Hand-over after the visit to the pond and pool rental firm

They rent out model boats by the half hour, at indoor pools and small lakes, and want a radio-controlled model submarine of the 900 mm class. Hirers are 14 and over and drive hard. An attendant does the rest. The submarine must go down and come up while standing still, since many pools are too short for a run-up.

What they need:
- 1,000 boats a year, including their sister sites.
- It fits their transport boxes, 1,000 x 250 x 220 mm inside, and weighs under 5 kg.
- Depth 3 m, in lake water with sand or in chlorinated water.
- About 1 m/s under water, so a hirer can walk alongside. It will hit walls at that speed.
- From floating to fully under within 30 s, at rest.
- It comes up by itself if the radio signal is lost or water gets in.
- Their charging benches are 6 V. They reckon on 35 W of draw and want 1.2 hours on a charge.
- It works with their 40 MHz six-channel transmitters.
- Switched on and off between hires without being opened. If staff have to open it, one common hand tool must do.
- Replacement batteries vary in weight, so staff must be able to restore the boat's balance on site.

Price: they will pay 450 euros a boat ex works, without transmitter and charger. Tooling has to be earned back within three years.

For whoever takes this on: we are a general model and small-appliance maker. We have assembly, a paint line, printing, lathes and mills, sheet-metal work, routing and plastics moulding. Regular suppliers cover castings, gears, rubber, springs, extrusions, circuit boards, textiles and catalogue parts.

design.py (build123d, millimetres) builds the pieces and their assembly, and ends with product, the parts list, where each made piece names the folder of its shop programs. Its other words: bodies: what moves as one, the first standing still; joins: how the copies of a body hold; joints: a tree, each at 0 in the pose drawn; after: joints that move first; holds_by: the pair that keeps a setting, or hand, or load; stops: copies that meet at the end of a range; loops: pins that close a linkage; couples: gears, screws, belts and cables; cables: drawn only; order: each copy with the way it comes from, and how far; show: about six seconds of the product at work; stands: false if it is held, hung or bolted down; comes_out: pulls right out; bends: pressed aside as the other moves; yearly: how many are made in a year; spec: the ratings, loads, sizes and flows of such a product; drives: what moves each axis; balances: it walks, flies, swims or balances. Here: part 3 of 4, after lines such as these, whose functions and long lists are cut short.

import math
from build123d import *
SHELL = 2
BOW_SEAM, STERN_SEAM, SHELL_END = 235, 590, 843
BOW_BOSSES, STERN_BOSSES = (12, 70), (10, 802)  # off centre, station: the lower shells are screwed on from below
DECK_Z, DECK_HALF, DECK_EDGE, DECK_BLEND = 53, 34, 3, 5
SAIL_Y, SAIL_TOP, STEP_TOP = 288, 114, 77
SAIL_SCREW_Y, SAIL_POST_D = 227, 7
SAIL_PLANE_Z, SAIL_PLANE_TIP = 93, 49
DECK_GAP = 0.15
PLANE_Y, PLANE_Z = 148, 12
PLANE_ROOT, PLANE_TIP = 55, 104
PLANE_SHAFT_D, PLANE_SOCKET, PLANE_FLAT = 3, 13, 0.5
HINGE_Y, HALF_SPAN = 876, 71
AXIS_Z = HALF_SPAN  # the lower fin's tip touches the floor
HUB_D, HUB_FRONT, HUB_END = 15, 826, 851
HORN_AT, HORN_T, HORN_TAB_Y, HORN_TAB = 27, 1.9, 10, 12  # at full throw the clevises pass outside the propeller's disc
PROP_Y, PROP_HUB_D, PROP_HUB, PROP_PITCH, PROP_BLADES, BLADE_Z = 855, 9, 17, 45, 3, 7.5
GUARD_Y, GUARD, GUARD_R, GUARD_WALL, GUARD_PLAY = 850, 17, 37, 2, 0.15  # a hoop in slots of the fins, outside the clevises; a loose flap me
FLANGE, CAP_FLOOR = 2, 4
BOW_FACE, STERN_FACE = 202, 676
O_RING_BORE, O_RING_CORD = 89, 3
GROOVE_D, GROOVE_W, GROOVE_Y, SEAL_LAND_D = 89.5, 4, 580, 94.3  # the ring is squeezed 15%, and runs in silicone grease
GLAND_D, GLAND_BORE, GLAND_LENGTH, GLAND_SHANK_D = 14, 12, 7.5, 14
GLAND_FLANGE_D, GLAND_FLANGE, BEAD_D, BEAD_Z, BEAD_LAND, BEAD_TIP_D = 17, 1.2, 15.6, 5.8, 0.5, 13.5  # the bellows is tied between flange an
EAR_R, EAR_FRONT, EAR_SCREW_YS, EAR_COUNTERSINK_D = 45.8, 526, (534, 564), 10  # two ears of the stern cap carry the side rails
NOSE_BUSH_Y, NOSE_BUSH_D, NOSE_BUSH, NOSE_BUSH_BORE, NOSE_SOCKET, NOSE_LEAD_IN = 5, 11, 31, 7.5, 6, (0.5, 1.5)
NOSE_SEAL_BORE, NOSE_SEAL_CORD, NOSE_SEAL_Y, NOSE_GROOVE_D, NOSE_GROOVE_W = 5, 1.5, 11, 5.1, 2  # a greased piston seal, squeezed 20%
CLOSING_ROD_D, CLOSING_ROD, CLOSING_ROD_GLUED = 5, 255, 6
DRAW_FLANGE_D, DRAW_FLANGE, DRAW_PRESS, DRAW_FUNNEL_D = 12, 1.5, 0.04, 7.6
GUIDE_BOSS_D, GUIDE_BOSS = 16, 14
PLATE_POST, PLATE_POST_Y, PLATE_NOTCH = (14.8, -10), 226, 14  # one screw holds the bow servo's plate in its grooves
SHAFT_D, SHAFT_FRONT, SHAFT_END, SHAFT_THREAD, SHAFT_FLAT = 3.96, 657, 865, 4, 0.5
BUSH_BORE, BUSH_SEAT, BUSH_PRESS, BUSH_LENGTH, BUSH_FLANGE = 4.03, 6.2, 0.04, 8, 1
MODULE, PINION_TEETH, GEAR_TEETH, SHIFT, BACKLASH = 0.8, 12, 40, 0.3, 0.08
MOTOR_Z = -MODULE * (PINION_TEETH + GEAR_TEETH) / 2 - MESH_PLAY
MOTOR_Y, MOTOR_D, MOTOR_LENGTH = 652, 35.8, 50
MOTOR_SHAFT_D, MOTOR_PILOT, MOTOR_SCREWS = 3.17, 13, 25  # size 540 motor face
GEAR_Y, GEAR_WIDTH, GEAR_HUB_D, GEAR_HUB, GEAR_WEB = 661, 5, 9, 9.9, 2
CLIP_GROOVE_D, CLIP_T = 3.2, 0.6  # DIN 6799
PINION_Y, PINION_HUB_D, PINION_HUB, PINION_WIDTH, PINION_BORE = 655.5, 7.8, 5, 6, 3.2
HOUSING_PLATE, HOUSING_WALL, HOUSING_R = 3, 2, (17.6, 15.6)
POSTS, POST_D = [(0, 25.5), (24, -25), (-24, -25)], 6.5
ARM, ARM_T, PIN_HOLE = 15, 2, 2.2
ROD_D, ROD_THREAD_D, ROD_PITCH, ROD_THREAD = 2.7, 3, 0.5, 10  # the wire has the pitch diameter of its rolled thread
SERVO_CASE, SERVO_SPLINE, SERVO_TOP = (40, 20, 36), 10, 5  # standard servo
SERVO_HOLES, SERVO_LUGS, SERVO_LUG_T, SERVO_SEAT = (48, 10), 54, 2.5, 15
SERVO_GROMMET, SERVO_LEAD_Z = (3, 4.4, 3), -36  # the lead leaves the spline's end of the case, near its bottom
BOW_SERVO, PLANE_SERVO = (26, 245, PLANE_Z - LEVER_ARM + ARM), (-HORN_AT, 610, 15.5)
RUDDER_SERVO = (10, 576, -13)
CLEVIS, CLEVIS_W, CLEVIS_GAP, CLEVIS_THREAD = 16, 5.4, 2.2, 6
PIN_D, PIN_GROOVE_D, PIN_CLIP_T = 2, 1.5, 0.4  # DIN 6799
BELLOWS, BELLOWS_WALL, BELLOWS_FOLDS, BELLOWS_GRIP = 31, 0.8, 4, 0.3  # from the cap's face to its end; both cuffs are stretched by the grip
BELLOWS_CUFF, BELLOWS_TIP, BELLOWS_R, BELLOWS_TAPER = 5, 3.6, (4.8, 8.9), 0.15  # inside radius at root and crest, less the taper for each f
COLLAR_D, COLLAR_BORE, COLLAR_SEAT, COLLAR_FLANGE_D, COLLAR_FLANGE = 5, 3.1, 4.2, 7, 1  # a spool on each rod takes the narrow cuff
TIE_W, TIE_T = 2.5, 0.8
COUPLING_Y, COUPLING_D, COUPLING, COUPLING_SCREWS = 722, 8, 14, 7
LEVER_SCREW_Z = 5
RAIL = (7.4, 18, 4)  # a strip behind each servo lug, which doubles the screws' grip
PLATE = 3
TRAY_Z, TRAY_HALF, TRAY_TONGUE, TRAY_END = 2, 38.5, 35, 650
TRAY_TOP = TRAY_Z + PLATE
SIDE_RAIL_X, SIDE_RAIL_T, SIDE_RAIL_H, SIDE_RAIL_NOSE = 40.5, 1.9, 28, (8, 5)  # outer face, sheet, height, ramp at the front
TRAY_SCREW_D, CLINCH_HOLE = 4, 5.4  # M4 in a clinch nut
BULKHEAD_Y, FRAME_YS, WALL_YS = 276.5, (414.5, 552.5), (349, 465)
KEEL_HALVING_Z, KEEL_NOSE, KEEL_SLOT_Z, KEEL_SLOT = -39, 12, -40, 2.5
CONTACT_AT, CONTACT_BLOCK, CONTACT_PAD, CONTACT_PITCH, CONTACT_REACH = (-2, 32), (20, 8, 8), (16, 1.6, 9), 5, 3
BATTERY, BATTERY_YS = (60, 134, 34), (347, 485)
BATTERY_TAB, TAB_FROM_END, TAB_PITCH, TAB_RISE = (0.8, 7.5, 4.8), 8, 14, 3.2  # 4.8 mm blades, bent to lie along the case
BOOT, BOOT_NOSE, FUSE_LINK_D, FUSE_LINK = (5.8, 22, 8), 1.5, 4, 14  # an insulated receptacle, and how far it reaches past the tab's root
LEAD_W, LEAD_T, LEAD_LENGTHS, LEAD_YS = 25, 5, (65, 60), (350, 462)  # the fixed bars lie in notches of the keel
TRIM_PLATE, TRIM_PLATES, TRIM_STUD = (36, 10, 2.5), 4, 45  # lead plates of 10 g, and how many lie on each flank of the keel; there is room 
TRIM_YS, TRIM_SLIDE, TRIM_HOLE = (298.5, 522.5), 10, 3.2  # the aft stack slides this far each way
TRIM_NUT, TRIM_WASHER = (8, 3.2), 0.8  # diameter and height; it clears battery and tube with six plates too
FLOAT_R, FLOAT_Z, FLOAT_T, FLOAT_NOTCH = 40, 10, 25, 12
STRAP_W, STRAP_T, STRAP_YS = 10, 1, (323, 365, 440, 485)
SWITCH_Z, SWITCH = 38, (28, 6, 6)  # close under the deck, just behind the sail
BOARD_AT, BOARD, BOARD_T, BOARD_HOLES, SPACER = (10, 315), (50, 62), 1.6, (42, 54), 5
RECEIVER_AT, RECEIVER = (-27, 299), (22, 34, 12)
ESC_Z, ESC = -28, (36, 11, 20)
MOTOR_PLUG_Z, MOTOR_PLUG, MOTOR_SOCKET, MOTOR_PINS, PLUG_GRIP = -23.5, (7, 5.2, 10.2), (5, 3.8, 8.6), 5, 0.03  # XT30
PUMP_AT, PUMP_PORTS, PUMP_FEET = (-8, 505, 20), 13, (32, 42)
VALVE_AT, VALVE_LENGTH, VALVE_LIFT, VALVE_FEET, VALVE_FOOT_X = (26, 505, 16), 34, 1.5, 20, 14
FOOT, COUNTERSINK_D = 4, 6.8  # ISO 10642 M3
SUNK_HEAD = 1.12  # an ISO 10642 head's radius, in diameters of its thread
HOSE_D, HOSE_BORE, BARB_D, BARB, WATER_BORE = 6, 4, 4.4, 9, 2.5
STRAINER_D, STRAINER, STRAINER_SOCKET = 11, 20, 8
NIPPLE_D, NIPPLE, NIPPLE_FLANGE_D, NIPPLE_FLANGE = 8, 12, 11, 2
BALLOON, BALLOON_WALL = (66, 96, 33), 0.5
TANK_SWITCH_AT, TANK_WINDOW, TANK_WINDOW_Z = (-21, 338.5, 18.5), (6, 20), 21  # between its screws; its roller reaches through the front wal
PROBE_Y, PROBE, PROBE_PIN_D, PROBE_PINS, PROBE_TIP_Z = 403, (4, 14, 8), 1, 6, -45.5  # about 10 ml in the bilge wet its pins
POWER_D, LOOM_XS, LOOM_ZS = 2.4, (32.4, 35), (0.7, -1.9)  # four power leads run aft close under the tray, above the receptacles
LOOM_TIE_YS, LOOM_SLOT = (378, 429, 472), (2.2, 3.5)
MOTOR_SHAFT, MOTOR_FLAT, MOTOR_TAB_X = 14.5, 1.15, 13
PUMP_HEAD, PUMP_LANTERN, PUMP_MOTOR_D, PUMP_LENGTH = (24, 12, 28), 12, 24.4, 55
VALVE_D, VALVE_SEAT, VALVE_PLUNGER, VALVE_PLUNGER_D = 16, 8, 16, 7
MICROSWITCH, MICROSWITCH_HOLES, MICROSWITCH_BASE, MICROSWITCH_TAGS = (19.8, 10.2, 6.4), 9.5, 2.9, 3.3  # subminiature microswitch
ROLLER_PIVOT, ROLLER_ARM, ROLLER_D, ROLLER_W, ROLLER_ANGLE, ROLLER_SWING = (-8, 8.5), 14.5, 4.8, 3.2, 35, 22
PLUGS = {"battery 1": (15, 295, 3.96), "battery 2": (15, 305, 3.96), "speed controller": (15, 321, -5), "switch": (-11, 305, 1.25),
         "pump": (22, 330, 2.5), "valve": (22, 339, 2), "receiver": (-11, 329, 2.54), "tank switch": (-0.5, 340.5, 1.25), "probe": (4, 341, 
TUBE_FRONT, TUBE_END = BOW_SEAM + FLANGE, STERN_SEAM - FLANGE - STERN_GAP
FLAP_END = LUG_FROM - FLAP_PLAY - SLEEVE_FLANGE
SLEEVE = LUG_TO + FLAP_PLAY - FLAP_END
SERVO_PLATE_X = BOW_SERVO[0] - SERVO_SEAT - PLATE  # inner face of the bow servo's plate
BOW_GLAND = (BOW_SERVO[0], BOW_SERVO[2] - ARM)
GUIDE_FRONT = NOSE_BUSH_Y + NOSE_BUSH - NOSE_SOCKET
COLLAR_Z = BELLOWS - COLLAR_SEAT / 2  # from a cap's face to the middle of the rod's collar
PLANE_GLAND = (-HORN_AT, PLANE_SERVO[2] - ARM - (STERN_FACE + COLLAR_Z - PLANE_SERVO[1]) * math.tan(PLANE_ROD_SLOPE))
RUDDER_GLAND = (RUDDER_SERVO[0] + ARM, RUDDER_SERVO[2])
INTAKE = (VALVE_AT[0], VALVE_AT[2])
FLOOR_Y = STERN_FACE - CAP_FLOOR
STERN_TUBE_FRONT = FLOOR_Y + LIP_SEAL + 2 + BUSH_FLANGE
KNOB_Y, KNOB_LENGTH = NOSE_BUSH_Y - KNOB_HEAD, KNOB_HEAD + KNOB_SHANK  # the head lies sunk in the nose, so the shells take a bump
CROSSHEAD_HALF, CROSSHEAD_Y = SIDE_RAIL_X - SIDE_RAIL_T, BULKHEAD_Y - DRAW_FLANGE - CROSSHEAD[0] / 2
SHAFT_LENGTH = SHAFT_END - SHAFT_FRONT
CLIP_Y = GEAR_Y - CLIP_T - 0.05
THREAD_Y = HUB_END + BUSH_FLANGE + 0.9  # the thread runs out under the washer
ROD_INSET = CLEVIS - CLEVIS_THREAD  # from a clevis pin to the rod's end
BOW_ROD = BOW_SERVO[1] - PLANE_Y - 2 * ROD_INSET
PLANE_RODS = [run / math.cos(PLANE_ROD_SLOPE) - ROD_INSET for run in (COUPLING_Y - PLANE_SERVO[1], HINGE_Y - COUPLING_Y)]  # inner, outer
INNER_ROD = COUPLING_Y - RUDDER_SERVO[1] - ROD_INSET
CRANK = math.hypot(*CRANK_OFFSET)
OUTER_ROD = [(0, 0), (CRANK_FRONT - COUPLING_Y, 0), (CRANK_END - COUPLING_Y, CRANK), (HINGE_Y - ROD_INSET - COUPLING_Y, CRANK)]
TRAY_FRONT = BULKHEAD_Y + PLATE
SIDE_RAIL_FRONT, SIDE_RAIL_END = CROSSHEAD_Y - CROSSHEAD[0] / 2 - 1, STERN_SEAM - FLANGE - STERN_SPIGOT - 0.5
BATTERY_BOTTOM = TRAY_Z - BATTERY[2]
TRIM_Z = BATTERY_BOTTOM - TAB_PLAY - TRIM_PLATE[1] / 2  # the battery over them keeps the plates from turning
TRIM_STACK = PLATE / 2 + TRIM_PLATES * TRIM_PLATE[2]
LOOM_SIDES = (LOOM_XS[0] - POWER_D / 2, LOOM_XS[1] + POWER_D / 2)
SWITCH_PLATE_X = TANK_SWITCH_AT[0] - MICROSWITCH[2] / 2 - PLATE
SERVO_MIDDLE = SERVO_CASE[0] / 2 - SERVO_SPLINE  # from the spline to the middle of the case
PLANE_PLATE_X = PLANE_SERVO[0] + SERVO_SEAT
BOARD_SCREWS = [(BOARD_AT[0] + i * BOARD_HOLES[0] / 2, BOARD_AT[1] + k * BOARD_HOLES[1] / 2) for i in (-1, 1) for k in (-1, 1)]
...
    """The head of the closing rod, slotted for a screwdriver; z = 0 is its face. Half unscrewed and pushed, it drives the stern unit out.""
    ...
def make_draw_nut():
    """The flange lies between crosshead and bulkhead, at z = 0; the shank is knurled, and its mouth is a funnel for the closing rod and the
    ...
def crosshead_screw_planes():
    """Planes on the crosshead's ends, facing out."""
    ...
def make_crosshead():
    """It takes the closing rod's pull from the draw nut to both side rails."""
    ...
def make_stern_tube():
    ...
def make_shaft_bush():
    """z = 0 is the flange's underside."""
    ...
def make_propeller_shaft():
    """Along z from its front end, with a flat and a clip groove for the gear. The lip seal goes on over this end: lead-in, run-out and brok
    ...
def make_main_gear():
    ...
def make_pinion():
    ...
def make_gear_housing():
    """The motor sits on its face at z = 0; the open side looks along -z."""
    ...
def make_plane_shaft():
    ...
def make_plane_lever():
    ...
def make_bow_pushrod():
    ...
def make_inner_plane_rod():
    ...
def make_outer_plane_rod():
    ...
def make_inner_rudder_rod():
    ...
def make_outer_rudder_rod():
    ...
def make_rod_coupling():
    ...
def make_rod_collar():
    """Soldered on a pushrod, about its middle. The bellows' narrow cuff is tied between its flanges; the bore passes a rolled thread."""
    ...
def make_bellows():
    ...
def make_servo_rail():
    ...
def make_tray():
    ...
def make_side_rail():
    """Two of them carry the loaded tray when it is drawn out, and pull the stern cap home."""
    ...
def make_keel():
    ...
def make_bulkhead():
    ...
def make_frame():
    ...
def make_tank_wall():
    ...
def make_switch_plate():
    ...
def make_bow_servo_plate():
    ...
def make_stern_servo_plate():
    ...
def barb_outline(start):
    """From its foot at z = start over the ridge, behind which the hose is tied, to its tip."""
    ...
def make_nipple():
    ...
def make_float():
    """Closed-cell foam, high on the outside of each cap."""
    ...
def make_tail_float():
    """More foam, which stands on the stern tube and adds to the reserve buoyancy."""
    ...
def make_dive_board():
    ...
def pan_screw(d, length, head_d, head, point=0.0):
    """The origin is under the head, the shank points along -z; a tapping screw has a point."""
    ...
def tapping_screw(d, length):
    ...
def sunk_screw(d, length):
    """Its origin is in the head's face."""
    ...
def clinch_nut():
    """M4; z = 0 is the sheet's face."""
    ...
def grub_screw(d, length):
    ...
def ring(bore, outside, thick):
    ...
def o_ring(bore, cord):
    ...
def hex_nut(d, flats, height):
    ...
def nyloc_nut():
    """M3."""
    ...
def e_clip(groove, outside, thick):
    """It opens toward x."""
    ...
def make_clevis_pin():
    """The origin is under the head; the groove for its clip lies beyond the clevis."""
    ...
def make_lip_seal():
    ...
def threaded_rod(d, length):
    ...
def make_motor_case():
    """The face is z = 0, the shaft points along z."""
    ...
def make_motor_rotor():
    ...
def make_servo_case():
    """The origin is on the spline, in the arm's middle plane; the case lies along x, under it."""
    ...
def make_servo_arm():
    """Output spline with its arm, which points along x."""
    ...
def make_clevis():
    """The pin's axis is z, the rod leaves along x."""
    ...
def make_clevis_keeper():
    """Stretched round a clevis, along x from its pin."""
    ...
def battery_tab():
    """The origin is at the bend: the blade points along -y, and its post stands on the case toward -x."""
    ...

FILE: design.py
def make_battery():
    """Lying on its side, with its tabs to port at the aft end, pointing forward."""
    with BuildPart() as battery:
        Box(*BATTERY)
        fillet(battery.edges().filter_by(Axis.X), 2)
        with Locations(*TAB_ROOTS):
            add(battery_tab())
    return battery.part


def make_receptacle():
    """For a 4.8 x 0.8 tab, about the tab's bend. Its boot covers blade and post, and the lead leaves along -y."""
    thick, length, width = BATTERY_TAB
    nose = (Align.CENTER, Align.MAX, Align.CENTER)
    with BuildPart() as boot:
        with Locations((0, BOOT_NOSE, 0)):
            Box(*BOOT, align=nose)
            fillet(boot.edges().filter_by(Axis.Y), 1.2)
            Box(thick - PLUG_GRIP, BOOT_NOSE + length + 0.5, width, align=nose, mode=Mode.SUBTRACT)
            Box(TAB_RISE, BOOT_NOSE + thick, width, align=(Align.MAX, Align.MAX, Align.CENTER), mode=Mode.SUBTRACT)
        with Locations(across(BOOT_NOSE - BOOT[1])):
            Cylinder(POWER_D / 2, 6, align=DOWN, mode=Mode.SUBTRACT)
    return boot.part


def make_fuse_link():
    """Sleeved, along z from the receptacle into which its tail is crimped."""
    with BuildPart() as link:
        Cylinder(FUSE_LINK_D / 2, FUSE_LINK, align=UP)
        Cylinder((POWER_D + PLUG_GRIP) / 2, 5, align=DOWN)
    return link.part


def make_loom_tie():
    """Round the power leads and the strip of tray over them."""
    bottom = LOOM_ZS[1] - POWER_D / 2
    with BuildSketch() as load:
        with Locations((LOOM_SIDES[0], bottom)):
            Rectangle(LOOM_SIDES[1] - LOOM_SIDES[0], TRAY_TOP - bottom, align=(Align.MIN, Align.MIN))
    with BuildPart() as tie:
        with BuildSketch(across(0)):
            offset(load.sketch, TIE_T)
            add(load.sketch, mode=Mode.SUBTRACT)
        extrude(amount=TIE_W / 2, both=True)
    return tie.part


def make_trim_plate():
    with BuildPart() as weight:
        with BuildSketch():
            RectangleRounded(*TRIM_PLATE[:2], 1)
            Circle(TRIM_HOLE / 2, mode=Mode.SUBTRACT)
        extrude(amount=TRIM_PLATE[2])
    return weight.part


def make_trim_nut():
    """M3, knurled and turned by hand; z = 0 lies on its rubber washer. The tube doesn't keep a loose one on its stud, so it is turned tight at each charge."""
    r, height = TRIM_NUT[0] / 2, TRIM_NUT[1]
    return lathe_part([(1.5, 0), (r, 0), (r, height - 0.5), (r - 0.5, height), (1.5, height)])


def make_switch_case():
    """The origin lies between its screw holes, which run along z; the lever is on its +y side."""
    length, height, thick = MICROSWITCH
    with BuildPart() as case:
        with Locations((0, -MICROSWITCH_BASE, 0)):
            Box(*MICROSWITCH, align=(Align.CENTER, Align.MIN, Align.CENTER))
            with GridLocations(0.4 * length, 0, 3, 1):  # solder tags
                Box(0.5, MICROSWITCH_TAGS, 2, align=(Align.CENTER, Align.MAX, Align.CENTER))
        with Locations(ROLLER_PIVOT):  # the lever's fork
            Box(3, 3, thick)
            Box(3, 2 * (ROLLER_PIVOT[1] + MICROSWITCH_BASE - height), ROLLER_W + 0.2, mode=Mode.SUBTRACT)
            Box(3, 3, ROLLER_W + 0.2, align=(Align.CENTER, Align.MIN, Align.CENTER), mode=Mode.SUBTRACT)
            Hole(0.55)
        with Locations(Pos(ROLLER_PIVOT) * Rot(0, 0, ROLLER_ANGLE - ROLLER_SWING) * Pos(6, -0.15, 0)):
            Box(2, 3, ROLLER_W, align=(Align.CENTER, Align.MAX, Align.CENTER))
        with GridLocations(MICROSWITCH_HOLES, 0, 2, 1):
            Hole(1.2)
    return case.part


def make_switch_lever():
    """It points along x from its pivot."""
    with BuildPart() as lever:
        Box(ROLLER_ARM, 0.3, ROLLER_W, align=(Align.MIN, Align.CENTER, Align.CENTER))
        Cylinder(0.5, MICROSWITCH[2])
        with Locations((ROLLER_ARM, 0, 0)):
            Cylinder(ROLLER_D / 2, ROLLER_W)
    return lever.part


def make_water_probe():
    """About the middle of its body; the pins point down into the bilge."""
    with BuildPart() as probe:
        add(block(PROBE, 0.5))
        with GridLocations(0, PROBE_PINS, 1, 2):
            Cylinder(PROBE_PIN_D / 2, PROBE_Z - PROBE_TIP_Z, align=DOWN)
    return probe.part


def block(size, radius):
    with BuildPart() as piece:
        Box(*size)
        fillet(piece.edges().filter_by(Axis.Z), radius)
    return piece.part


def make_strap():
    """Round the tray, a battery and the lead under it, and through the keel."""
    half = [(BATTERY[0] / 2, TRAY_TOP), (BATTERY[0] / 2, BATTERY_BOTTOM), (LEAD_W / 2, BATTERY_BOTTOM - LEAD_T), (PLATE / 2, KEEL_SLOT_Z)]
    with BuildSketch() as load:
        Polygon(*half[::-1], *[(-x, z) for x, z in half], align=None)
    with BuildPart() as strap:
        with BuildSketch(across(0)):
            offset(load.sketch, STRAP_T)
            add(load.sketch, mode=Mode.SUBTRACT)
        extrude(amount=STRAP_W / 2, both=True)
    return strap.part


def make_speed_controller():
    """The motor's socket is in its starboard end."""
    with BuildPart() as case:
        add(block(ESC, 2))
        with Locations((-ESC[0] / 2, 0, MOTOR_PLUG_Z - ESC_Z)):
            Box(*MOTOR_SOCKET, align=(Align.MIN, Align.CENTER, Align.CENTER), mode=Mode.SUBTRACT)
    return case.part


def make_motor_plug():
    """Its nose points along x from the origin."""
    with BuildPart() as plug:
        Box(*MOTOR_PLUG, align=(Align.MAX, Align.CENTER, Align.CENTER))
        fillet(plug.edges().filter_by(Axis.X), 1)
        Box(*MOTOR_SOCKET[:2], MOTOR_SOCKET[2] + PLUG_GRIP, align=(Align.MIN, Align.CENTER, Align.CENTER))
    return plug.part


def make_contact_block():
    with BuildPart() as contacts:
        with Locations((0, -CONTACT_REACH, 0)):
            Box(*CONTACT_BLOCK, align=(Align.CENTER, Align.MAX, Align.CENTER))
        with Locations(across(0)):
            with GridLocations(CONTACT_PITCH, 0, 3, 1):
                Cylinder(1, CONTACT_REACH, align=UP)
    return contacts.part


def make_strainer():
    r, socket = STRAINER_D / 2, NIPPLE_D / 2 - 0.02
    with BuildPart() as cage:
        add(lathe_part([(socket, 0), (r, 0), (r, STRAINER - 1), (r - 1, STRAINER), (0, STRAINER), (0, STRAINER - 1.5), (socket, STRAINER - 1.5)]))
        with Locations((0, 0, STRAINER_SOCKET + 1)):
            for turn in (0, 90):
                Box(2 * STRAINER_D, 4, STRAINER - STRAINER_SOCKET - 3, rotation=(0, 0, turn), align=UP, mode=Mode.SUBTRACT)
    return cage.part


def barb():
    return lathe_part([(0, 0), *barb_outline(0), (0, BARB)])


def make_pump_case():
    """Gear head, open lantern and motor along y, from the head's front face; the ports point forward."""
    foot = TRAY_TOP - PUMP_AT[2]
    with BuildPart() as pump:
        with BuildSketch(across(0)):
            SlotOverall(PUMP_HEAD[2], PUMP_HEAD[0], rotation=90)
        extrude(amount=-PUMP_HEAD[1])
        with Locations(across(PUMP_HEAD[1])):
            Cylinder(PUMP_MOTOR_D / 2, PUMP_LENGTH - PUMP_HEAD[1], align=DOWN)
        with Locations((0, PUMP_HEAD[1] + PUMP_LANTERN / 2, 3)):
            Box(13, PUMP_LANTERN - 2, PUMP_MOTOR_D - 4, mode=Mode.SUBTRACT)
        with BuildSketch(Plane.XY.offset(foot)):
            with Locations((0, PUMP_FEET[1])):
                SlotCenterToCenter(PUMP_FEET[0], 8)
                with GridLocations(PUMP_FEET[0], 0, 2, 1):
                    Circle(1.6, mode=Mode.SUBTRACT)
        extrude(amount=FOOT)
        with Locations((0, 24, foot)):
            Box(12, 44, 4, align=UP)
        with Locations(across(0)):
            with GridLocations(0, PUMP_PORTS, 1, 2):
                add(barb())
                Cylinder(WATER_BORE / 2, 2 * BARB, mode=Mode.SUBTRACT)
        with Locations((0, 6, 0)):
            Box(5, 5, PUMP_PORTS + WATER_BORE, mode=Mode.SUBTRACT)
        with Locations(across(9.5)):
            Cylinder(1.03, PUMP_LENGTH - 14, align=DOWN, mode=Mode.SUBTRACT)
    return pump.part


def make_pump_rotor():
    """Motor shaft and coupling, along z from the gear head."""
    start = PUMP_HEAD[1] + 1.1 - 9.6
    return lathe_part([(0, 0), (1, 0), (1, start), (3.5, start), (3.5, start + PUMP_LANTERN - 2.2), (1, start + PUMP_LANTERN - 2.2), (1, PUMP_LENGTH - 14.2), (0, PUMP_LENGTH - 14.2)])


def make_valve_case():
    """An in-line solenoid valve along y, from its front face."""
    foot = TRAY_TOP - VALVE_AT[2]
    with BuildPart() as valve:
        with Locations(across(0)):
            Cylinder(VALVE_D / 2, VALVE_LENGTH, align=DOWN)
            add(barb())
        with Locations(Plane(origin=(0, VALVE_LENGTH, 0), z_dir=(0, 1, 0))):
            add(barb())
        with Locations((0, VALVE_LENGTH / 2, foot)):
            Box(8, VALVE_FEET + 8, 5, align=UP)
            with Locations((4, 0, 0)):
                Box(VALVE_FOOT_X + 8, VALVE_FEET + 8, FOOT, align=(Align.MAX, Align.CENTER, Align.MIN))
        with Locations(*[(x - VALVE_AT[0], y - VALVE_AT[1], foot + FOOT) for x, y in VALVE_SCREWS]):
            Hole(1.6, FOOT)
        with Locations(across(-BARB)):
            Cylinder(WATER_BORE / 2, VALVE_LENGTH + 2 * BARB, align=DOWN, mode=Mode.SUBTRACT)
        with Locations(across(VALVE_SEAT)):
            Cylinder(VALVE_PLUNGER_D / 2 + 0.05, VALVE_PLUNGER + VALVE_LIFT, align=DOWN, mode=Mode.SUBTRACT)
    return valve.part


def make_valve_plunger():
    """Its face shuts the seat; the water passes its flats and the slot in its back."""
    with BuildPart() as plunger:
        Cylinder(VALVE_PLUNGER_D / 2, VALVE_PLUNGER, align=UP)
        Box(VALVE_PLUNGER_D, 4, VALVE_PLUNGER, align=UP, mode=Mode.INTERSECT)
        with Locations((0, 0, VALVE_PLUNGER)):
            Box(WATER_BORE, VALVE_PLUNGER_D, 4, mode=Mode.SUBTRACT)
    return plunger.part


def make_bent_hose():
    """From the pump's inlet at the origin round to the valve, in the xy plane."""
    with BuildPart() as hose:
        with BuildLine():
            Line((0, 0), (0, -BEND_LEG))
            CenterArc((BEND_SPAN / 2, -BEND_LEG), BEND_SPAN / 2, 180, 180)
            Line((BEND_SPAN, -BEND_LEG), (BEND_SPAN, 0))
        with BuildSketch(Plane.XZ):
            Circle(HOSE_D / 2)
            Circle(HOSE_BORE / 2, mode=Mode.SUBTRACT)
        sweep()
    return hose.part


def make_balloon():
    """Nearly full, about its middle; the neck is tied on the nipple."""
    neck = Plane(origin=(OUTLET[0], BALLOON_NECK_Y - BALLOON_Y, OUTLET[1] - BALLOON_Z), z_dir=(0, -1, 0))
    bodies = []
    for inset in (0, BALLOON_WALL):
        with BuildPart() as body:
            Box(*(size - 2 * inset for size in BALLOON))
            fillet(body.edges(), BALLOON[2] / 2 - 0.5 - inset)
            with Locations(neck):
                Cylinder(NIPPLE_D / 2 - 0.1 + BALLOON_WALL - inset, NIPPLE + 14, align=UP)
        bodies.append(body.part)
    with BuildPart() as balloon:
        add(bodies[0])
        add(bodies[1], mode=Mode.SUBTRACT)
    return balloon.part


# ======== Assembly

def spot(x=0, y=0, z=0):
    return [x, y, z + AXIS_Z]


def at(x=0, y=0, z=0, up=ABOVE, along=None):
    """The place of a piece whose z points along up and whose x points along along."""
    return Plane(origin=spot(x, y, z), x_dir=along or (AFT if up in (PORT, STARBOARD) else PORT), z_dir=up).location


if __name__ == "__main__":
    fin, bow_plane, sail_plane, horn = make_fin(), make_bow_plane(), make_sail_plane(), make_horn()
    bush, bellows, nipple, frame, tank_wall = make_shaft_bush(), make_bellows(), make_nipple(), make_frame(), make_tank_wall()
    servo_case, servo_arm, clevis, battery, strap = make_servo_case(), make_servo_arm(), make_clevis(), make_battery(), make_strap()
    foam, spacer, shell_washer, rod_nut = make_float(), ring(3.2, 6, SPACER), ring(2.7, 6, 0.5), hex_nut(ROD_THREAD_D, 5.5, 1.5)
    hose_tie = ring(HOSE_D - 0.1, HOSE_D + 2 * TIE_T, TIE_W)

    small_screw, long_screw, boss_screw = tapping_screw(2.2, 9.5), tapping_screw(2.9, 9.5), tapping_screw(3.5, 13)
    foot_screw, board_screw, tray_screw, motor_screw = sunk_screw(3, 12), sunk_screw(3, 14), sunk_screw(TRAY_SCREW_D, 10), pan_screw(3, 6, 5.6, 2.4)
    side_rail, tray_nut, crosshead_screw = make_side_rail(), clinch_nut(), pan_screw(3, 10, 5.6, 2.4)
    cuffs = [d - BELLOWS_GRIP + 2 * BELLOWS_WALL for d in (GLAND_D, COLLAR_D)]
    bellows_tie, cuff_tie = (ring(d - 0.1, d + 2 * TIE_T, TIE_W) for d in cuffs)
    gland, rod_collar, sleeve, hinge_screw = make_gland(), make_rod_collar(), make_hinge_sleeve(), tapping_screw(2.2, 13)
    receptacle, fuse_link, loom_tie = make_receptacle(), make_fuse_link(), make_loom_tie()
    trim_plate, trim_stud, switch_screw, switch_nut = make_trim_plate(), threaded_rod(3, TRIM_STUD), pan_screw(2, 12, 4, 1.6), hex_nut(2, 4, 1.6)
    trim_nut, trim_washer = make_trim_nut(), ring(TRIM_HOLE, 7, TRIM_WASHER)
    nyloc, rail, coupling, rod_grub = nyloc_nut(), make_servo_rail(), make_rod_coupling(), grub_screw(2.5, 3)
    clevis_pin, pin_clip, keeper = make_clevis_pin(), e_clip(PIN_GROOVE_D, 4, PIN_CLIP_T), make_clevis_keeper()

    stern = at(0, STERN_SEAM)
    flaps = [at(0, HINGE_Y), at(0, HINGE_Y) * Rot(0, -90, 0)]
    servos = [at(*BOW_SERVO, PORT, FORE), at(*PLANE_SERVO, STARBOARD, AFT), at(*RUDDER_SERVO, BELOW, STARBOARD)]
    arms = [at(*BOW_SERVO, PORT, BELOW), at(*PLANE_SERVO, STARBOARD, BELOW), at(*RUDDER_SERVO, BELOW, PORT)]
    clevises = [at(*BOW_PINS[0], PORT, FORE), at(*BOW_PINS[1], PORT, AFT),
                at(*PLANE_PINS[0], STARBOARD, ROD_WAY), at(*PLANE_PINS[1], STARBOARD, ROD_BACK),
                at(*RUDDER_PINS[0], BELOW, AFT), at(*RUDDER_PINS[1], BELOW, FORE)]
    rod_start = Pos(ROD_INSET, 0, 0) * Rot(0, 90, 0)
    glands = [at(BOW_GLAND[0], BOW_FACE, BOW_GLAND[1], FORE), *[at(x, STERN_FACE, z, AFT) for x, z in (PLANE_GLAND, RUDDER_GLAND)]]
    collars = [glands[0] * Pos(0, 0, COLLAR_Z), at(PLANE_GLAND[0], STERN_FACE + COLLAR_Z, PLANE_GLAND[1], ROD_WAY), glands[2] * Pos(0, 0, COLLAR_Z)]
    flap_ends = [place * Rot(0, turn, 0) * Pos(0, 0, FLAP_END) for place in flaps for turn in (90, -90)]
    tabs = [at(0, y, BATTERY_Z) * Pos(root) for y in BATTERY_YS for root in TAB_ROOTS]
    trim_flanks = [at(0, y, TRIM_Z, way) for y in TRIM_YS for way in (PORT, STARBOARD)]
    tank_switch = at(*TANK_SWITCH_AT, STARBOARD, ABOVE)
    switch_holes = [tank_switch * hole for hole in GridLocations(MICROSWITCH_HOLES, 0, 2, 1)]
    shell_seats = [stern * seat.location for side in (-1, 1) for seat in shell_screw_planes(side)]
    ear_seats = [at() * seat.location for seat in ear_screw_planes()]
    lever = at(BOW_SERVO[0] + ARM_T / 2, PLANE_Y, PLANE_Z, STARBOARD, BELOW)
    couplings = [at(*(Vector(PLANE_PINS[0]) + Vector(ROD_WAY) * (ROD_INSET + PLANE_RODS[0])), ROD_WAY, ROD_UP),
                 at(RUDDER_GLAND[0], COUPLING_Y, RUDDER_GLAND[1], AFT, ABOVE)]
    motor = at(0, MOTOR_Y, MOTOR_Z, AFT)
    rotor = motor * Rot(0, 0, 180 / PINION_TEETH)
    bend_way = Vector(INTAKE[0] - INLET[0], 0, INTAKE[1] - INLET[1]).normalized()
    hose_ends = [(INTAKE, INTAKE_HOSE[0] + 1.5), (INTAKE, INTAKE_HOSE[1] - 4), (INLET, TANK_HOSE[1] - 4), (INTAKE, TANK_HOSE[1] - 4),
                 (OUTLET, TANK_HOSE[0] + 1.5), (OUTLET, TANK_HOSE[1] - 4)]

    assembly = Compound(children=[
        at(0, TUBE_FRONT, 0, AFT) * make_pressure_tube(),  # Pressure tube-1
        at(0, BOW_SEAM) * make_bow_cap(),  # Bow cap-1
        stern * make_stern_cap(),  # Stern cap-1
        at(0, GROOVE_Y, 0, AFT) * o_ring(O_RING_BORE, O_RING_CORD),  # Main O-ring-1
        at() * make_upper_bow_shell(),  # Upper bow shell-1
        at() * make_lower_bow_shell(),  # Lower bow shell-1
        stern * make_upper_stern_shell(),  # Upper stern shell-1
        stern * make_lower_stern_shell(),  # Lower stern shell-1
        *[seat * shell_washer for seat in shell_seats],  # Shell washer
        *[seat * Pos(0, 0, 0.5) * small_screw for seat in shell_seats],  # Shell screw
        *[at(x, y, -SHELL, BELOW) * boss_screw for x, y in boss_spots(BOW_BOSSES, 0) + boss_spots(STERN_BOSSES, 0)],  # Boss screw
        at(0, BOW_SEAM + DECK_GAP) * make_deck(),  # Deck-1
        at(0, SAIL_Y, DECK_Z) * make_sail(),  # Sail-1
        *[at(0, SAIL_Y, SAIL_PLANE_Z) * Rot(0, turn, 0) * sail_plane for turn in (0, 180)],  # Sail plane
        at(0, SAIL_SCREW_Y, STEP_TOP) * ring(4.3, 9, 0.8),  # Sail washer-1
        at(0, SAIL_SCREW_Y, STEP_TOP + 0.8) * boss_screw,  # Sail screw-1

        at(0, GUIDE_FRONT, 0, AFT) * make_guide_tube(),  # Guide tube-1
        at(0, BOW_FACE - GUIDE_BOSS, 0, FORE) * make_guide_collar(),  # Guide collar-1
        at(0, NOSE_BUSH_Y, 0, AFT) * make_nose_bush(),  # Nose bush-1
        at(0, NOSE_SEAL_Y, 0, AFT) * o_ring(NOSE_SEAL_BORE, NOSE_SEAL_CORD),  # Nose O-ring-1
        at(0, KNOB_Y, 0, AFT) * make_closing_knob(),  # Closing knob-1
        at(0, KNOB_Y + KNOB_LENGTH - CLOSING_ROD_GLUED, 0, FORE) * threaded_rod(CLOSING_ROD_D, CLOSING_ROD),  # Closing rod-1
        at(0, BULKHEAD_Y - DRAW_FLANGE, 0, FORE) * make_draw_nut(),  # Draw nut-1
        at(0, CROSSHEAD_Y) * make_crosshead(),  # Crosshead-1
        *[at(0, CROSSHEAD_Y) * seat.location * Pos(0, 0, SIDE_RAIL_T) * crosshead_screw for seat in crosshead_screw_planes()],  # Crosshead screw

        *[at(0, PLANE_Y, PLANE_Z) * Rot(0, turn, 0) * Pos(PLANE_ROOT, 0, 0) * bow_plane for turn in (0, 180)],  # Bow plane
        at(0, PLANE_Y, PLANE_Z) * make_plane_shaft(),  # Plane shaft-1
        lever * make_plane_lever(),  # Plane lever-1
        lever * Pos(0, PLANE_FLAT - PLANE_SHAFT_D / 2 - 4, LEVER_SCREW_Z) * Rot(90, 0, 0) * grub_screw(3, 4),  # Lever screw-1

        at(0, HUB_FRONT, 0, AFT) * make_tail_hub(),  # Tail hub-1
        *[at(0, HINGE_Y) * Rot(0, 90 * k, 0) * fin for k in range(4)],  # Fin
        at(0, GUARD_Y, 0, AFT) * make_propeller_guard(),  # Propeller guard-1
        flaps[0] * make_stern_plane(),  # Stern plane-1
        flaps[1] * make_rudder(),  # Rudder-1
        *[place * Plane(origin=(HORN_T / 2 - HORN_AT, 0, 0), x_dir=AFT, z_dir=STARBOARD).location * horn for place in flaps],  # Horn
        *[end * sleeve for end in flap_ends],  # Hinge sleeve
        *[end * Pos(0, 0, SLEEVE) * hinge_screw for end in flap_ends],  # Hinge screw

        at(0, STERN_TUBE_FRONT, 0, AFT) * make_stern_tube(),  # Stern tube-1
        *[place * bush for place in (at(0, STERN_TUBE_FRONT, 0, AFT), at(0, HUB_END, 0, FORE))],  # Shaft bush
        at(0, FLOOR_Y, 0, AFT) * make_lip_seal(),  # Lip seal-1
        at(0, SHAFT_FRONT, 0, AFT) * make_propeller_shaft(),  # Propeller shaft-1
        at(0, FLOOR_Y, 0, FORE) * ring(4.3, 13, 1),  # Gear washer-1
        at(0, GEAR_Y, 0, AFT) * make_main_gear(),  # Main gear-1
        at(0, CLIP_Y + 0.02, 0, AFT) * e_clip(CLIP_GROOVE_D, 7, CLIP_T),  # Shaft clip-1
        at(0, HUB_END + BUSH_FLANGE + 0.1, 0, AFT) * ring(4.3, 9, 0.8),  # Propeller washer-1
        at(0, PROP_Y, 0, FORE) * hex_nut(SHAFT_THREAD, 7, 2),  # Lock nut-1
        at(0, PROP_Y, 0, AFT) * make_propeller(),  # Propeller-1
        at(0, MOTOR_Y, 0, FORE) * make_gear_housing(),  # Gear housing-1
        *[at(x, MOTOR_Y, z, FORE) * long_screw for x, z in POSTS],  # Housing screw
        motor * make_motor_case(),  # Motor case-1
        rotor * make_motor_rotor(),  # Motor rotor-1
        *[motor * Pos(k * MOTOR_SCREWS / 2, 0, HOUSING_PLATE) * motor_screw for k in (1, -1)],  # Motor screw
        rotor * Pos(0, 0, PINION_Y - MOTOR_Y) * make_pinion(),  # Pinion-1
        rotor * Pos(MOTOR_FLAT + 3, 0, PINION_Y - MOTOR_Y + PINION_HUB / 2) * Rot(0, 90, 0) * grub_screw(2, 3),  # Pinion screw-1

        *[place * servo_case for place in servos],  # Servo case
        *[place * servo_arm for place in arms],  # Servo arm
        *[place * Pos(SERVO_MIDDLE, 0, SERVO_LUG_T - SERVO_SEAT) * hole * long_screw for place in servos for hole in GridLocations(*SERVO_HOLES, 2, 2)],  # Servo screw
        *[place * Pos(SERVO_MIDDLE, 0, -SERVO_SEAT - PLATE - RAIL[2]) * end * rail for place in servos for end in PolarLocations(SERVO_HOLES[0] / 2, 2, 180)],  # Servo rail
        *[place * clevis for place in clevises],  # Clevis
        *[place * keeper for place in clevises[3::2]],  # Clevis keeper
        *[place * Pos(0, 0, CLEVIS_W / 2) * clevis_pin for place in clevises],  # Clevis pin
        *[place * Pos(0, 0, -CLEVIS_W / 2 - PIN_CLIP_T - 0.12) * pin_clip for place in clevises],  # Pin clip
        *[place * Pos(CLEVIS, 0, 0) * Rot(0, 90, 0) * rod_nut for place in clevises],  # Clevis nut
        clevises[0] * rod_start * make_bow_pushrod(),  # Bow pushrod-1
        clevises[2] * rod_start * make_inner_plane_rod(),  # Inner plane rod-1
        clevises[3] * rod_start * make_outer_plane_rod(),  # Outer plane rod-1
        clevises[4] * rod_start * make_inner_rudder_rod(),  # Inner rudder rod-1
        at(RUDDER_GLAND[0], COUPLING_Y, RUDDER_GLAND[1], Vector(AFT).cross(Vector(CRANK_WAY)), AFT) * make_outer_rudder_rod(),  # Outer rudder rod-1
        *[place * coupling for place in couplings],  # Rod coupling
        *[place * Pos(ROD_D / 2 + 3, 0, k * COUPLING_SCREWS / 2) * Rot(0, 90, 0) * rod_grub for place in couplings for k in (-1, 1)],  # Coupling screw
        *[place * gland for place in glands],  # Gland
        *[place * rod_collar for place in collars],  # Rod collar
        *[place * bellows for place in glands],  # Bellows
        *[place * Pos(0, 0, (GLAND_FLANGE + BELLOWS_CUFF - TIE_W) / 2) * bellows_tie for place in glands],  # Bellows tie
        *[place * Pos(0, 0, BELLOWS - TIE_W - 0.3) * cuff_tie for place in glands],  # Cuff tie
        at(SERVO_PLATE_X, BOW_FACE + CAP_FLOOR, 0, PORT) * make_bow_servo_plate(),  # Bow servo plate-1
        at(PLATE_POST[0], PLATE_POST_Y, PLATE_POST[1], AFT) * ring(4.3, 12, 1),  # Plate washer-1
        at(PLATE_POST[0], PLATE_POST_Y + 1, PLATE_POST[1], AFT) * boss_screw,  # Plate screw-1
        at(CONTACT_AT[0], CONTACT_Y, CONTACT_AT[1]) * make_contact_block(),  # Contact block-1
        at(CONTACT_AT[0], CONTACT_Y + CONTACT_PAD[1] / 2, CONTACT_AT[1]) * block(CONTACT_PAD, 0.3),  # Contact pad-1
        at(PLANE_PLATE_X, PLANE_SERVO[1] + SERVO_MIDDLE, 0, PORT) * make_stern_servo_plate(),  # Stern servo plate-1

        at(0, TRAY_FRONT, TRAY_Z) * make_tray(),  # Tray-1
        at(0, TRAY_FRONT, 0, FORE) * make_bulkhead(),  # Bulkhead-1
        *[at(0, y + PLATE, 0, FORE) * frame for y in FRAME_YS],  # Frame
        *[at(0, y + PLATE, 0, FORE) * tank_wall for y in WALL_YS],  # Tank wall
        *[at(x, SIDE_RAIL_FRONT, 0, PORT) * side_rail for x in (CROSSHEAD_HALF, -SIDE_RAIL_X)],  # Side rail
        at(-PLATE / 2, BULKHEAD_Y, 0, PORT) * make_keel(),  # Keel-1
        *[seat * Pos(0, 0, SUNK_HEAD * TRAY_SCREW_D - EAR_COUNTERSINK_D / 2) * tray_screw for seat in ear_seats],  # Tray screw
        *[seat * Pos(0, 0, CROSSHEAD_HALF - EAR_R) * Rot(180, 0, 0) * tray_nut for seat in ear_seats],  # Tray nut
        *[at(0, y, BATTERY_Z) * battery for y in BATTERY_YS],  # Battery
        *[tab * receptacle for tab in tabs],  # Receptacle
        *[tab * across(BOOT_NOSE - BOOT[1]).location * fuse_link for tab in tabs[::2]],  # Fuse link
        *[at(0, y) * loom_tie for y in LOOM_TIE_YS],  # Loom tie
        at(0, LEAD_YS[0], LEAD_Z) * block((LEAD_W, LEAD_LENGTHS[0], LEAD_T), 2),  # Fore lead bar-1
        at(0, LEAD_YS[1], LEAD_Z) * block((LEAD_W, LEAD_LENGTHS[1], LEAD_T), 2),  # Aft lead bar-1
        *[at(TRIM_STUD / 2, y, TRIM_Z, PORT) * trim_stud for y in TRIM_YS],  # Trim stud
        *[flank * Pos(0, 0, PLATE / 2 + k * TRIM_PLATE[2]) * trim_plate for flank in trim_flanks for k in range(TRIM_PLATES)],  # Trim plate
        *[flank * Pos(0, 0, TRIM_STACK) * trim_washer for flank in trim_flanks],  # Trim washer
        *[flank * Pos(0, 0, TRIM_STACK + TRIM_WASHER) * trim_nut for flank in trim_flanks],  # Trim nut
        at(PROBE_X, PROBE_Y, PROBE_Z) * make_water_probe(),  # Water probe-1
        *[at(0, y) * strap for y in STRAP_YS],  # Strap
        *[at(0, y, 0, FORE) * foam for y in (BOW_FACE - GUIDE_BOSS, STERN_FACE + FLOAT_T)],  # Float
        at(-FLOAT_T / 2, STERN_FACE + FLOAT_T, 0, PORT) * make_tail_float(),  # Tail float-1
        at(0, WALL_YS[0] - SWITCH[1] / 2, SWITCH_Z) * block(SWITCH, 1),  # Main switch-1
        at(*BOARD_AT, BOARD_Z) * make_dive_board(),  # Dive board-1
        *[at(x, y, TRAY_TOP) * spacer for x, y in BOARD_SCREWS],  # Board spacer
        *[at(x, y, TRAY_Z, BELOW) * board_screw for x, y in BOARD_SCREWS],  # Board screw
        *[at(x, y, BOARD_Z + BOARD_T) * nyloc for x, y in BOARD_SCREWS],  # Board nut
        at(*RECEIVER_AT, TRAY_TOP + RECEIVER[2] / 2) * block(RECEIVER, 2),  # Receiver-1
        at(0, ESC_Y, ESC_Z) * make_speed_controller(),  # Speed controller-1
        at(-ESC[0] / 2, ESC_Y, MOTOR_PLUG_Z) * make_motor_plug(),  # Motor plug-1

        at(*PUMP_AT) * make_pump_case(),  # Pump case-1
        at(PUMP_AT[0], PUMP_AT[1] + 9.6, PUMP_AT[2], AFT) * make_pump_rotor(),  # Pump rotor-1
        *[at(x, y, TRAY_Z, BELOW) * foot_screw for x, y in PUMP_SCREWS + VALVE_SCREWS],  # Foot screw
        *[at(x, y, TRAY_TOP + FOOT) * nyloc for x, y in PUMP_SCREWS + VALVE_SCREWS],  # Foot nut
        at(*VALVE_AT) * make_valve_case(),  # Valve case-1
        at(VALVE_AT[0], VALVE_AT[1] + VALVE_SEAT, VALVE_AT[2], AFT) * make_valve_plunger(),  # Valve plunger-1
        *[place * nipple for place in (at(INTAKE[0], FLOOR_Y, INTAKE[1], FORE), at(OUTLET[0], WALL_YS[1] + PLATE, OUTLET[1], AFT))],  # Nipple
        at(INTAKE[0], FLOOR_Y + NIPPLE - STRAINER_SOCKET, INTAKE[1], AFT) * make_strainer(),  # Strainer-1
        at(INTAKE[0], INTAKE_HOSE[0], INTAKE[1], AFT) * ring(HOSE_BORE, HOSE_D, INTAKE_HOSE[1] - INTAKE_HOSE[0]),  # Intake hose-1
        at(INLET[0], TANK_HOSE[1], INLET[1], bend_way.cross(Vector(AFT)), bend_way) * make_bent_hose(),  # Valve hose-1
        at(OUTLET[0], TANK_HOSE[0], OUTLET[1], AFT) * ring(HOSE_BORE, HOSE_D, TANK_HOSE[1] - TANK_HOSE[0]),  # Tank hose-1
        *[at(x, y, z, AFT) * hose_tie for (x, z), y in hose_ends],  # Hose tie
        at(0, BALLOON_Y, BALLOON_Z) * make_balloon(),  # Balloon-1
        at(OUTLET[0], WALL_YS[1] + PLATE - NIPPLE + 2.2, OUTLET[1], AFT) * ring(NIPPLE_D + 0.7, NIPPLE_D + 2.4, 2.5),  # Balloon tie-1
        at(SWITCH_PLATE_X, WALL_YS[0], 0, PORT) * make_switch_plate(),  # Switch plate-1
        tank_switch * make_switch_case(),  # Tank switch-1
        tank_switch * Pos(ROLLER_PIVOT) * Rot(0, 0, ROLLER_ANGLE) * make_switch_lever(),  # Switch lever-1
        *[hole * Rot(180, 0, 0) * Pos(0, 0, MICROSWITCH[2] / 2) * switch_screw for hole in switch_holes],  # Switch screw
        *[hole * Pos(0, 0, MICROSWITCH[2] / 2 + PLATE) * switch_nut for hole in switch_holes],  # Switch nut
    ])


# ======== Product

YELLOW, RED = "#e2b81e paint", "#cf1f1f paint"
SERVO = "standard servo 40 x 20 x 38, 4.8 to 6 V, 0.4 N m, 0.2 s per 60 deg, with potentiometer and arm"
MOTOR = "brushed motor size 540, 6 V 25 W, 11000 rpm, with suppression capacitors"
PUMP = "reversible gear pump 6 V 6 W, 0.6 l/min, with motor"
VALVE = "solenoid valve 6 V 2 W, normally closed, bore 2.5"
TANK_SWITCH = "subminiature microswitch 19.8 x 10.2 x 6.4 with roller lever, 0.08 N, gold contacts 30 V 0.1 A"
STERN_UNIT = {  # what slides out of the tube with the stern cap, and how many of each
    "Stern cap": 1, "Main O-ring": 1, "Upper stern shell": 1, "Lower stern shell": 1, "Shell washer": 4, "Shell screw": 4, "Tail hub": 1, "Fin": 4, "Propeller guard": 1,
    "Stern tube": 1, "Shaft bush": 2, "Lip seal": 1, "Gear washer": 1, "Gear housing": 1, "Housing screw": 3, "Motor case": 1, "Motor screw": 2,
    "Tray": 1, "Bulkhead": 1, "Draw nut": 1, "Frame": 2, "Tank wall": 2, "Stern servo plate": 1, "Tray screw": 4, "Tray nut": 4,
    "Side rail": 2, "Keel": 1, "Crosshead": 1, "Crosshead screw": 4, "Contact pad": 1, "Motor plug": 1, "Strainer": 1,
    "Battery": 2, "Fore lead bar": 1, "Aft lead bar": 1, "Strap": 4, "Main switch": 1, "Receiver": 1, "Speed controller": 1,
    "Dive board": 1, "Board spacer": 4, "Board screw": 4, "Board nut": 4, "Pump case": 1, "Valve case": 1, "Foot screw": 4, "Foot nut": 4,
    "Nipple": 2, "Intake hose": 1, "Valve hose": 1, "Tank hose": 1, "Hose tie": 6, "Balloon": 1, "Balloon tie": 1,
    "Switch plate": 1, "Tank switch": 1, "Switch screw": 2, "Switch nut": 2, "Water probe": 1, "Receptacle": 4, "Fuse link": 2, "Loom tie": 3,
    "Trim stud": 2, "Trim plate": 4 * TRIM_PLATES, "Trim washer": 4, "Trim nut": 4, "Tail float": 1}
LEAD_BARS = ["Fore lead bar-1", "Aft lead bar-1"]
SEALED_RODS = ["Bow pushrod-1", "Inner plane rod-1", "Inner rudder rod-1"]
UNSCREW, DRAW_OUT = 18 * 360, 320  # degrees of the closing rod, and the stern unit's way


def made(folder, material, finish, **more):
    return {"folder": folder, "material": material, "finish": finish, **more}


def bought(name, finish, material, grams, **more):
    return {"bought": name, "finish": finish, "material": material, "grams": grams, **more}


def standard(name, finish="stainless steel"):
    return {"bought": name, "finish": finish}


def lead_bar(length):
    return bought(f"lead trim bar {LEAD_W} x {LEAD_T} x {length}", "grey paint", "lead", round(LEAD_W * LEAD_T * length * 0.01134))


def thread(male, d, pitch, start, end):
    return {"male": male, "d": d, "pitch": pitch, "from": list(start), "to": list(end)}


def rod_threads(length, both=True):
    ends = [thread(True, ROD_THREAD_D, ROD_PITCH, (0, 0, 0), (0, 0, ROD_THREAD)), thread(True, ROD_THREAD_D, ROD_PITCH, (0, 0, length), (0, 0, length - ROD_THREAD))]
    return ends if both else ends[:1]


def copies(name, *numbers):
    return [f"{name}-{n}" for n in numbers]


def clevis_set(*numbers):
    return [copy for name in ("Clevis", "Clevis pin", "Pin clip", "Clevis nut") for copy in copies(name, *numbers)]


def put(names, way=None, travel=20, **more):
    step = {"put": [names] if isinstance(names, str) else names, **more}
    return {**step, "from": list(way), "travel": travel} if way else step


def sealed_rod(k, nut, way):
    """Its collar is soldered on at the bench; the nut's end of the rod lies toward way."""
    return {"group": SEALED_RODS[k], "steps": [put(SEALED_RODS[k]), put(f"Rod collar-{k + 1}", [-v for v in way], 25), put(f"Clevis nut-{nut}", way, 10)]}


def trim_steps(stack):
    """A stud through the keel, and on each flank its plates, a washer and a nut."""
    steps = [put(f"Trim stud-{stack + 1}", PORT, 30)]
    for flank, way in enumerate((PORT, STARBOARD), 2 * stack):
        steps += [put(f"Trim plate-{flank * TRIM_PLATES + k + 1}", way, 25) for k in range(TRIM_PLATES)] + [put(f"Trim {part}-{flank + 1}", way, 15) for part in ("washer", "nut")]
    return steps


def pin_steps(n, pin_way, clip_way):
    return [put(f"Clevis pin-{n}", pin_way, 8), put(f"Pin clip-{n}", clip_way, 5)]


def shell_screw_steps(side):
    return [put(f"Shell {part}-{k + 2 + side}", tuple(seat.z_dir), 8) for k, seat in enumerate(shell_screw_planes(side)) for part in ("washer", "screw")]


def hinge(name, on, moves, point, axis, swing=None):
    joint = {"name": name, "type": "hinge", "on": on, "moves": moves, "at": spot(*point), "axis": list(axis)}
    return {**joint, "range": [-swing, swing]} if swing else joint


def cable(d, colour, *points):
    """Each point is (x, y, z, direction)."""
    return {"d": d, "finish": f"{colour} plastic", "through": [["hull" if y < CONTACT_Y else "stern unit", spot(x, y, z), list(way)] for x, y, z, way in points]}


def flat_lead(side, *points):
    """A servo lead: three cores, which lie side by side along side at the first point and don't twist."""
    side, last, cores = Vector(side), Vector(points[0][3]).normalized(), ([], [], [])
    for x, y, z, way in points:
        heading = Vector(way).normalized()
        side, last = side - (last + heading) * side.dot(heading) / (1 + last.dot(heading)), heading
        for k, core in enumerate(cores):
            core.append((*(Vector(x, y, z) + side * (k - 1)), way))
    return [cable(1, colour, *core) for colour, core in zip(("brown", "red", "orange"), cores)]


def pad(plug, pin):
    x, y, step = PLUGS[plug]
    return x, y + pin * step, PAD_Z, ABOVE


def over_the_edge(plug, pin, z=TRAY_Z):
    """From a power plug on the dive board, over the board's port edge and down through the tray's notch to the height z."""
    x, y, _, _ = pad(plug, pin)
    return [pad(plug, pin), (x, y, 28, ABOVE), (x + 7.5, y, 35.5, PORT), (x + 12.8, y, 33.3, (1, 0, -1)), (POWER_X - 2.2, y, 26.3, (1, 0, -1)),
            (POWER_X, y, 21, BELOW), (POWER_X, y, z, BELOW)]


def in_the_loom(plug, pin, x, z, end):
    """On from the notch, aft under the tray and through the loom's ties."""
    y, low = pad(plug, pin)[1], z - 2.5
    return [*over_the_edge(plug, pin, low + 7.5), ((POWER_X + x) / 2, y + 7.5, low, ((x - POWER_X) / 8, 1, 0)), (x, y + 15, low, AFT), (x, 340, low, AFT),
            (x, LOOM_TIE_YS[0] - TIE_W, z, AFT), (x, end, z, AFT)]

def receptacle_end(k, pin):
    """Where a lead enters a battery's receptacle or, on plus (pin 0), the fuse link ahead of it."""
    x, y, z = TAB_ROOTS[pin]
    return x, BATTERY_YS[k] + y + BOOT_NOSE - BOOT[1] - FUSE_LINK * (1 - pin), BATTERY_Z + z, AFT


def servo_lead(servo, along, up):
    """The tip of a servo's grommet, and the way in which the lead leaves it."""
    return (*(Vector(servo) - Vector(along) * (SERVO_SPLINE + SERVO_GROMMET[0]) + Vector(up) * SERVO_LEAD_Z), tuple(-v for v in along))


def to_receiver(z):
    """Forward inside the starboard side rail, into the receiver's back."""
    back = RECEIVER_AT[1] + RECEIVER[1] / 2
    return [(-36, 490, z, FORE), (-36, WALL_YS[0], z, FORE), (-31, back + 14, z, FORE), (-31, back, z, FORE)]


def to_plug(plug, pin, z):
    """Forward inside the port side rail, and down into a plug on the dive board."""
    x, y, _, _ = pad(plug, pin)
    return [(36.5, 472, z, FORE), (36.5, WALL_YS[0], z, FORE), (36.5, y + 1, 22, (0, -0.2, 1)), ((36.5 + x) / 2, y, 28, STARBOARD), (x, y, 21, BELOW), (x, y, PAD_Z, BELOW)]


product = {
    "name": "Radio-controlled model submarine, 900 mm",
    "yearly": 1000,
    "pieces": {
        "Pressure tube": made("pressure_tube", "PVC", YELLOW),
        "Bow cap": made("bow_cap", "PVC", YELLOW),
        "Stern cap": made("stern_cap", "PVC", YELLOW),
        "Upper bow shell": made("upper_bow_shell", "ABS", YELLOW),
        "Lower bow shell": made("lower_bow_shell", "ABS", YELLOW),
        "Upper stern shell": made("upper_stern_shell", "ABS", YELLOW),
        "Lower stern shell": made("lower_stern_shell", "ABS", YELLOW),
        "Deck": made("deck", "ABS", YELLOW),
        "Sail": made("sail", "ABS", YELLOW),
        "Sail plane": made("sail_plane", "ABS", YELLOW),
        "Bow plane": made("bow_plane", "ABS", RED),
        "Tail hub": made("tail_hub", "ABS", YELLOW),
        "Fin": made("fin", "ABS", YELLOW),
        "Propeller guard": made("propeller_guard", "ABS", YELLOW),
        "Stern plane": made("stern_plane", "ABS", RED),
        "Rudder": made("rudder", "ABS", RED),
        "Hinge sleeve": made("hinge_sleeve", "brass C360", "brass"),
        "Horn": made("horn", "aluminium 5052-H32", RED),
        "Propeller": made("propeller", "PA6-GF30", "black plastic", threads=[thread(False, SHAFT_THREAD, 0.7, (0, 0, 0), (0, 0, PROP_HUB - 5))]),
        "Guide tube": made("guide_tube", "brass C260", "brass"),
        "Guide collar": made("guide_collar", "brass C360", "brass"),
        "Nose bush": made("nose_bush", "brass C360", "brass"),
        "Closing knob": made("closing_knob", "stainless steel 303", "stainless steel"),
        "Draw nut": made("draw_nut", "brass C360", "brass"),
        "Plane shaft": made("plane_shaft", "stainless spring steel 301", "stainless steel"),
        "Plane lever": made("plane_lever", "brass C360", "brass"),
        "Stern tube": made("stern_tube", "brass C260", "brass"),
        "Shaft bush": made("shaft_bush", "phosphor bronze", "bronze"),
        "Propeller shaft": made("propeller_shaft", "stainless steel 303", "stainless steel",
                                threads=[thread(True, SHAFT_THREAD, 0.7, (0, 0, SHAFT_LENGTH), (0, 0, THREAD_Y - SHAFT_FRONT))]),
        "Main gear": made("main_gear", "acetal (POM)", "white plastic"),
        "Pinion": made("pinion", "brass C360", "brass"),
        "Gear housing": made("gear_housing", "PA6-GF30", "black plastic"),
        "Bow pushrod": made("bow_pushrod", "stainless spring steel 301", "stainless steel", threads=rod_threads(BOW_ROD)),
        "Inner plane rod": made("inner_plane_rod", "stainless spring steel 301", "stainless steel", threads=rod_threads(PLANE_RODS[0], both=False)),
        "Outer plane rod": made("outer_plane_rod", "stainless spring steel 301", "stainless steel", threads=rod_threads(PLANE_RODS[1], both=False)),
        "Inner rudder rod": made("inner_rudder_rod", "stainless spring steel 301", "stainless steel", threads=rod_threads(INNER_ROD, both=False)),
        "Outer rudder rod": made("outer_rudder_rod", "stainless spring steel 301", "stainless steel",
                                 threads=[thread(True, ROD_THREAD_D, ROD_PITCH, (*OUTER_ROD[-1], 0), (OUTER_ROD[-1][0] - ROD_THREAD, CRANK, 0))]),
        "Rod coupling": made("rod_coupling", "brass C360", "brass"),
        "Gland": made("gland", "brass C360", "brass"),
        "Rod collar": made("rod_collar", "brass C360", "brass"),
        "Bellows": made("bellows", "rubber EPDM", "black rubber"),
        "Tray": made("tray", "ABS", "white plastic"),
        "Side rail": made("side_rail", "aluminium 5052-H32", "aluminium"),
        "Crosshead": made("crosshead", "aluminium 6061-T6", "aluminium"),
        "Keel": made("keel", "ABS", "white plastic"),
        "Bulkhead": made("bulkhead", "ABS", "white plastic"),
        "Frame": made("frame", "ABS", "white plastic"),
        "Tank wall": made("tank_wall", "ABS", "white plastic"),
        "Bow servo plate": made("bow_servo_plate", "ABS", "white plastic"),
        "Stern servo plate": made("stern_servo_plate", "ABS", "white plastic"),
        "Servo rail": made("servo_rail", "ABS", "white plastic"),
        "Switch plate": made("switch_plate", "ABS", "white plastic"),
        "Float": made("float", "foam", "white foam"),
        "Tail float": made("tail_float", "foam", "white foam"),
        "Nipple": made("nipple", "brass C360", "brass"),
        "Trim nut": made("trim_nut", "brass C360", "brass", threads=[thread(False, 3, 0.5, (0, 0, 0), (0, 0, TRIM_NUT[1]))]),
        "Dive board": made("dive_board", "FR4", "green plastic"),

        "Motor case": bought(MOTOR, "zinc steel", "steel", 110,
                             threads=[thread(False, 3, 0.5, (k * MOTOR_SCREWS / 2, 0, 0), (k * MOTOR_SCREWS / 2, 0, -5)) for k in (1, -1)]),
        "Motor rotor": bought(MOTOR, "steel", "steel", 55),
        "Servo case": bought(SERVO, "black plastic", "ABS", 39),
        "Servo arm": bought(SERVO, "white plastic", "PA6", 2),
        "Pump case": bought(PUMP, "blue plastic", "acetal (POM)", 70),
        "Pump rotor": bought(PUMP, "brass", "brass", 4),
        "Valve case": bought(VALVE, "black plastic", "acetal (POM)", 24),
        "Valve plunger": bought(VALVE, "stainless steel", "stainless steel 430", 3),
        "Battery": bought("sealed lead battery 6 V 3.5 Ah, 134 x 34 x 60, 4.8 mm tabs", "dark grey plastic", "ABS", 650),
        "Receptacle": bought("fully insulated push-on receptacle 4.8 x 0.8, 15 A", "blue plastic", "PA6", 1),
        "Fuse link": bought("axial fuse link 15 A 32 V, sleeved, crimped into the lead", "red plastic", "PA6", 0.6),
        "Trim plate": bought("lead trim weight 10 g, 36 x 10 x 2.5, with a hole", "grey paint", "lead", 10),
        "Trim washer": bought("rubber washer 3.2 x 7 x 0.8", "black rubber", "rubber EPDM", 0.03),
        "Tank switch": bought(TANK_SWITCH, "black plastic", "PA6", 1.6),
        "Switch lever": bought(TANK_SWITCH, "stainless steel", "stainless steel 304", 0.2),
        "Water probe": bought("water probe with two stainless pins, potted, 3.3 V", "black plastic", "PA6", 1),
        "Fore lead bar": lead_bar(LEAD_LENGTHS[0]),
        "Aft lead bar": lead_bar(LEAD_LENGTHS[1]),
        "Receiver": bought("radio receiver 40 MHz, 6 channels, 5 V", "black plastic", "ABS", 14),
        "Speed controller": bought("reversing speed controller 6 V 20 A, with 5 V 3 A receiver supply, fail-safe and XT30 socket", "blue plastic", "ABS", 22),
        "Motor plug": bought("XT30 plug, 15 A", "yellow plastic", "PA6", 1),
        "Contact block": bought("spring contact block, 3 poles, 3 A, 4 mm of travel, with a servo socket", "black plastic", "PA6", 2),
        "Contact pad": bought("contact pad, 3 gilt lands 4 x 8, with a servo lead", "brass", "FR4", 1),
        "Strainer": bought("push-on intake strainer for 8 mm, gauze 0.2", "white plastic", "acetal (POM)", 1),
        "Main switch": bought("latching reed switch 28 x 6 x 6, 0.5 A, set and reset by a magnet from 20 mm", "black plastic", "PA6", 2),
        "Balloon": bought("latex balloon 250 ml", "orange rubber", "rubber NR", 9),
        "Intake hose": bought("silicone hose 4 x 6", "white rubber", "silicone", 2.3, tube=HOSE_D),
        "Valve hose": bought("silicone hose 4 x 6, bent", "white rubber", "silicone", 1.4, tube=HOSE_D),
        "Tank hose": bought("silicone hose 4 x 6, short", "white rubber", "silicone", 0.6, tube=HOSE_D),
        "Hose tie": bought("cable tie 2.5, as hose clip", "black plastic", "PA6", 0.1, flexible=True),
        "Bellows tie": bought("cable tie 2.5, as bellows clip", "black plastic", "PA6", 0.2, flexible=True),
        "Cuff tie": bought("cable tie 2.5, as cuff clip", "black plastic", "PA6", 0.1, flexible=True),
        "Balloon tie": bought("cable tie 2.5, as balloon clip", "black plastic", "PA6", 0.1, flexible=True),
        "Loom tie": bought("cable tie 2.5, round the power leads", "black plastic", "PA6", 0.1, flexible=True),
        "Strap": bought("hook-and-loop strap 10 x 250", "black fabric", "fabric", 2, flexible=True),
        "Clevis": bought("nylon clevis M3 for a 2 mm pin", "white plastic", "PA6", 0.4,
                         threads=[thread(False, ROD_THREAD_D, ROD_PITCH, (CLEVIS, 0, 0), (ROD_INSET - 1.5, 0, 0))]),
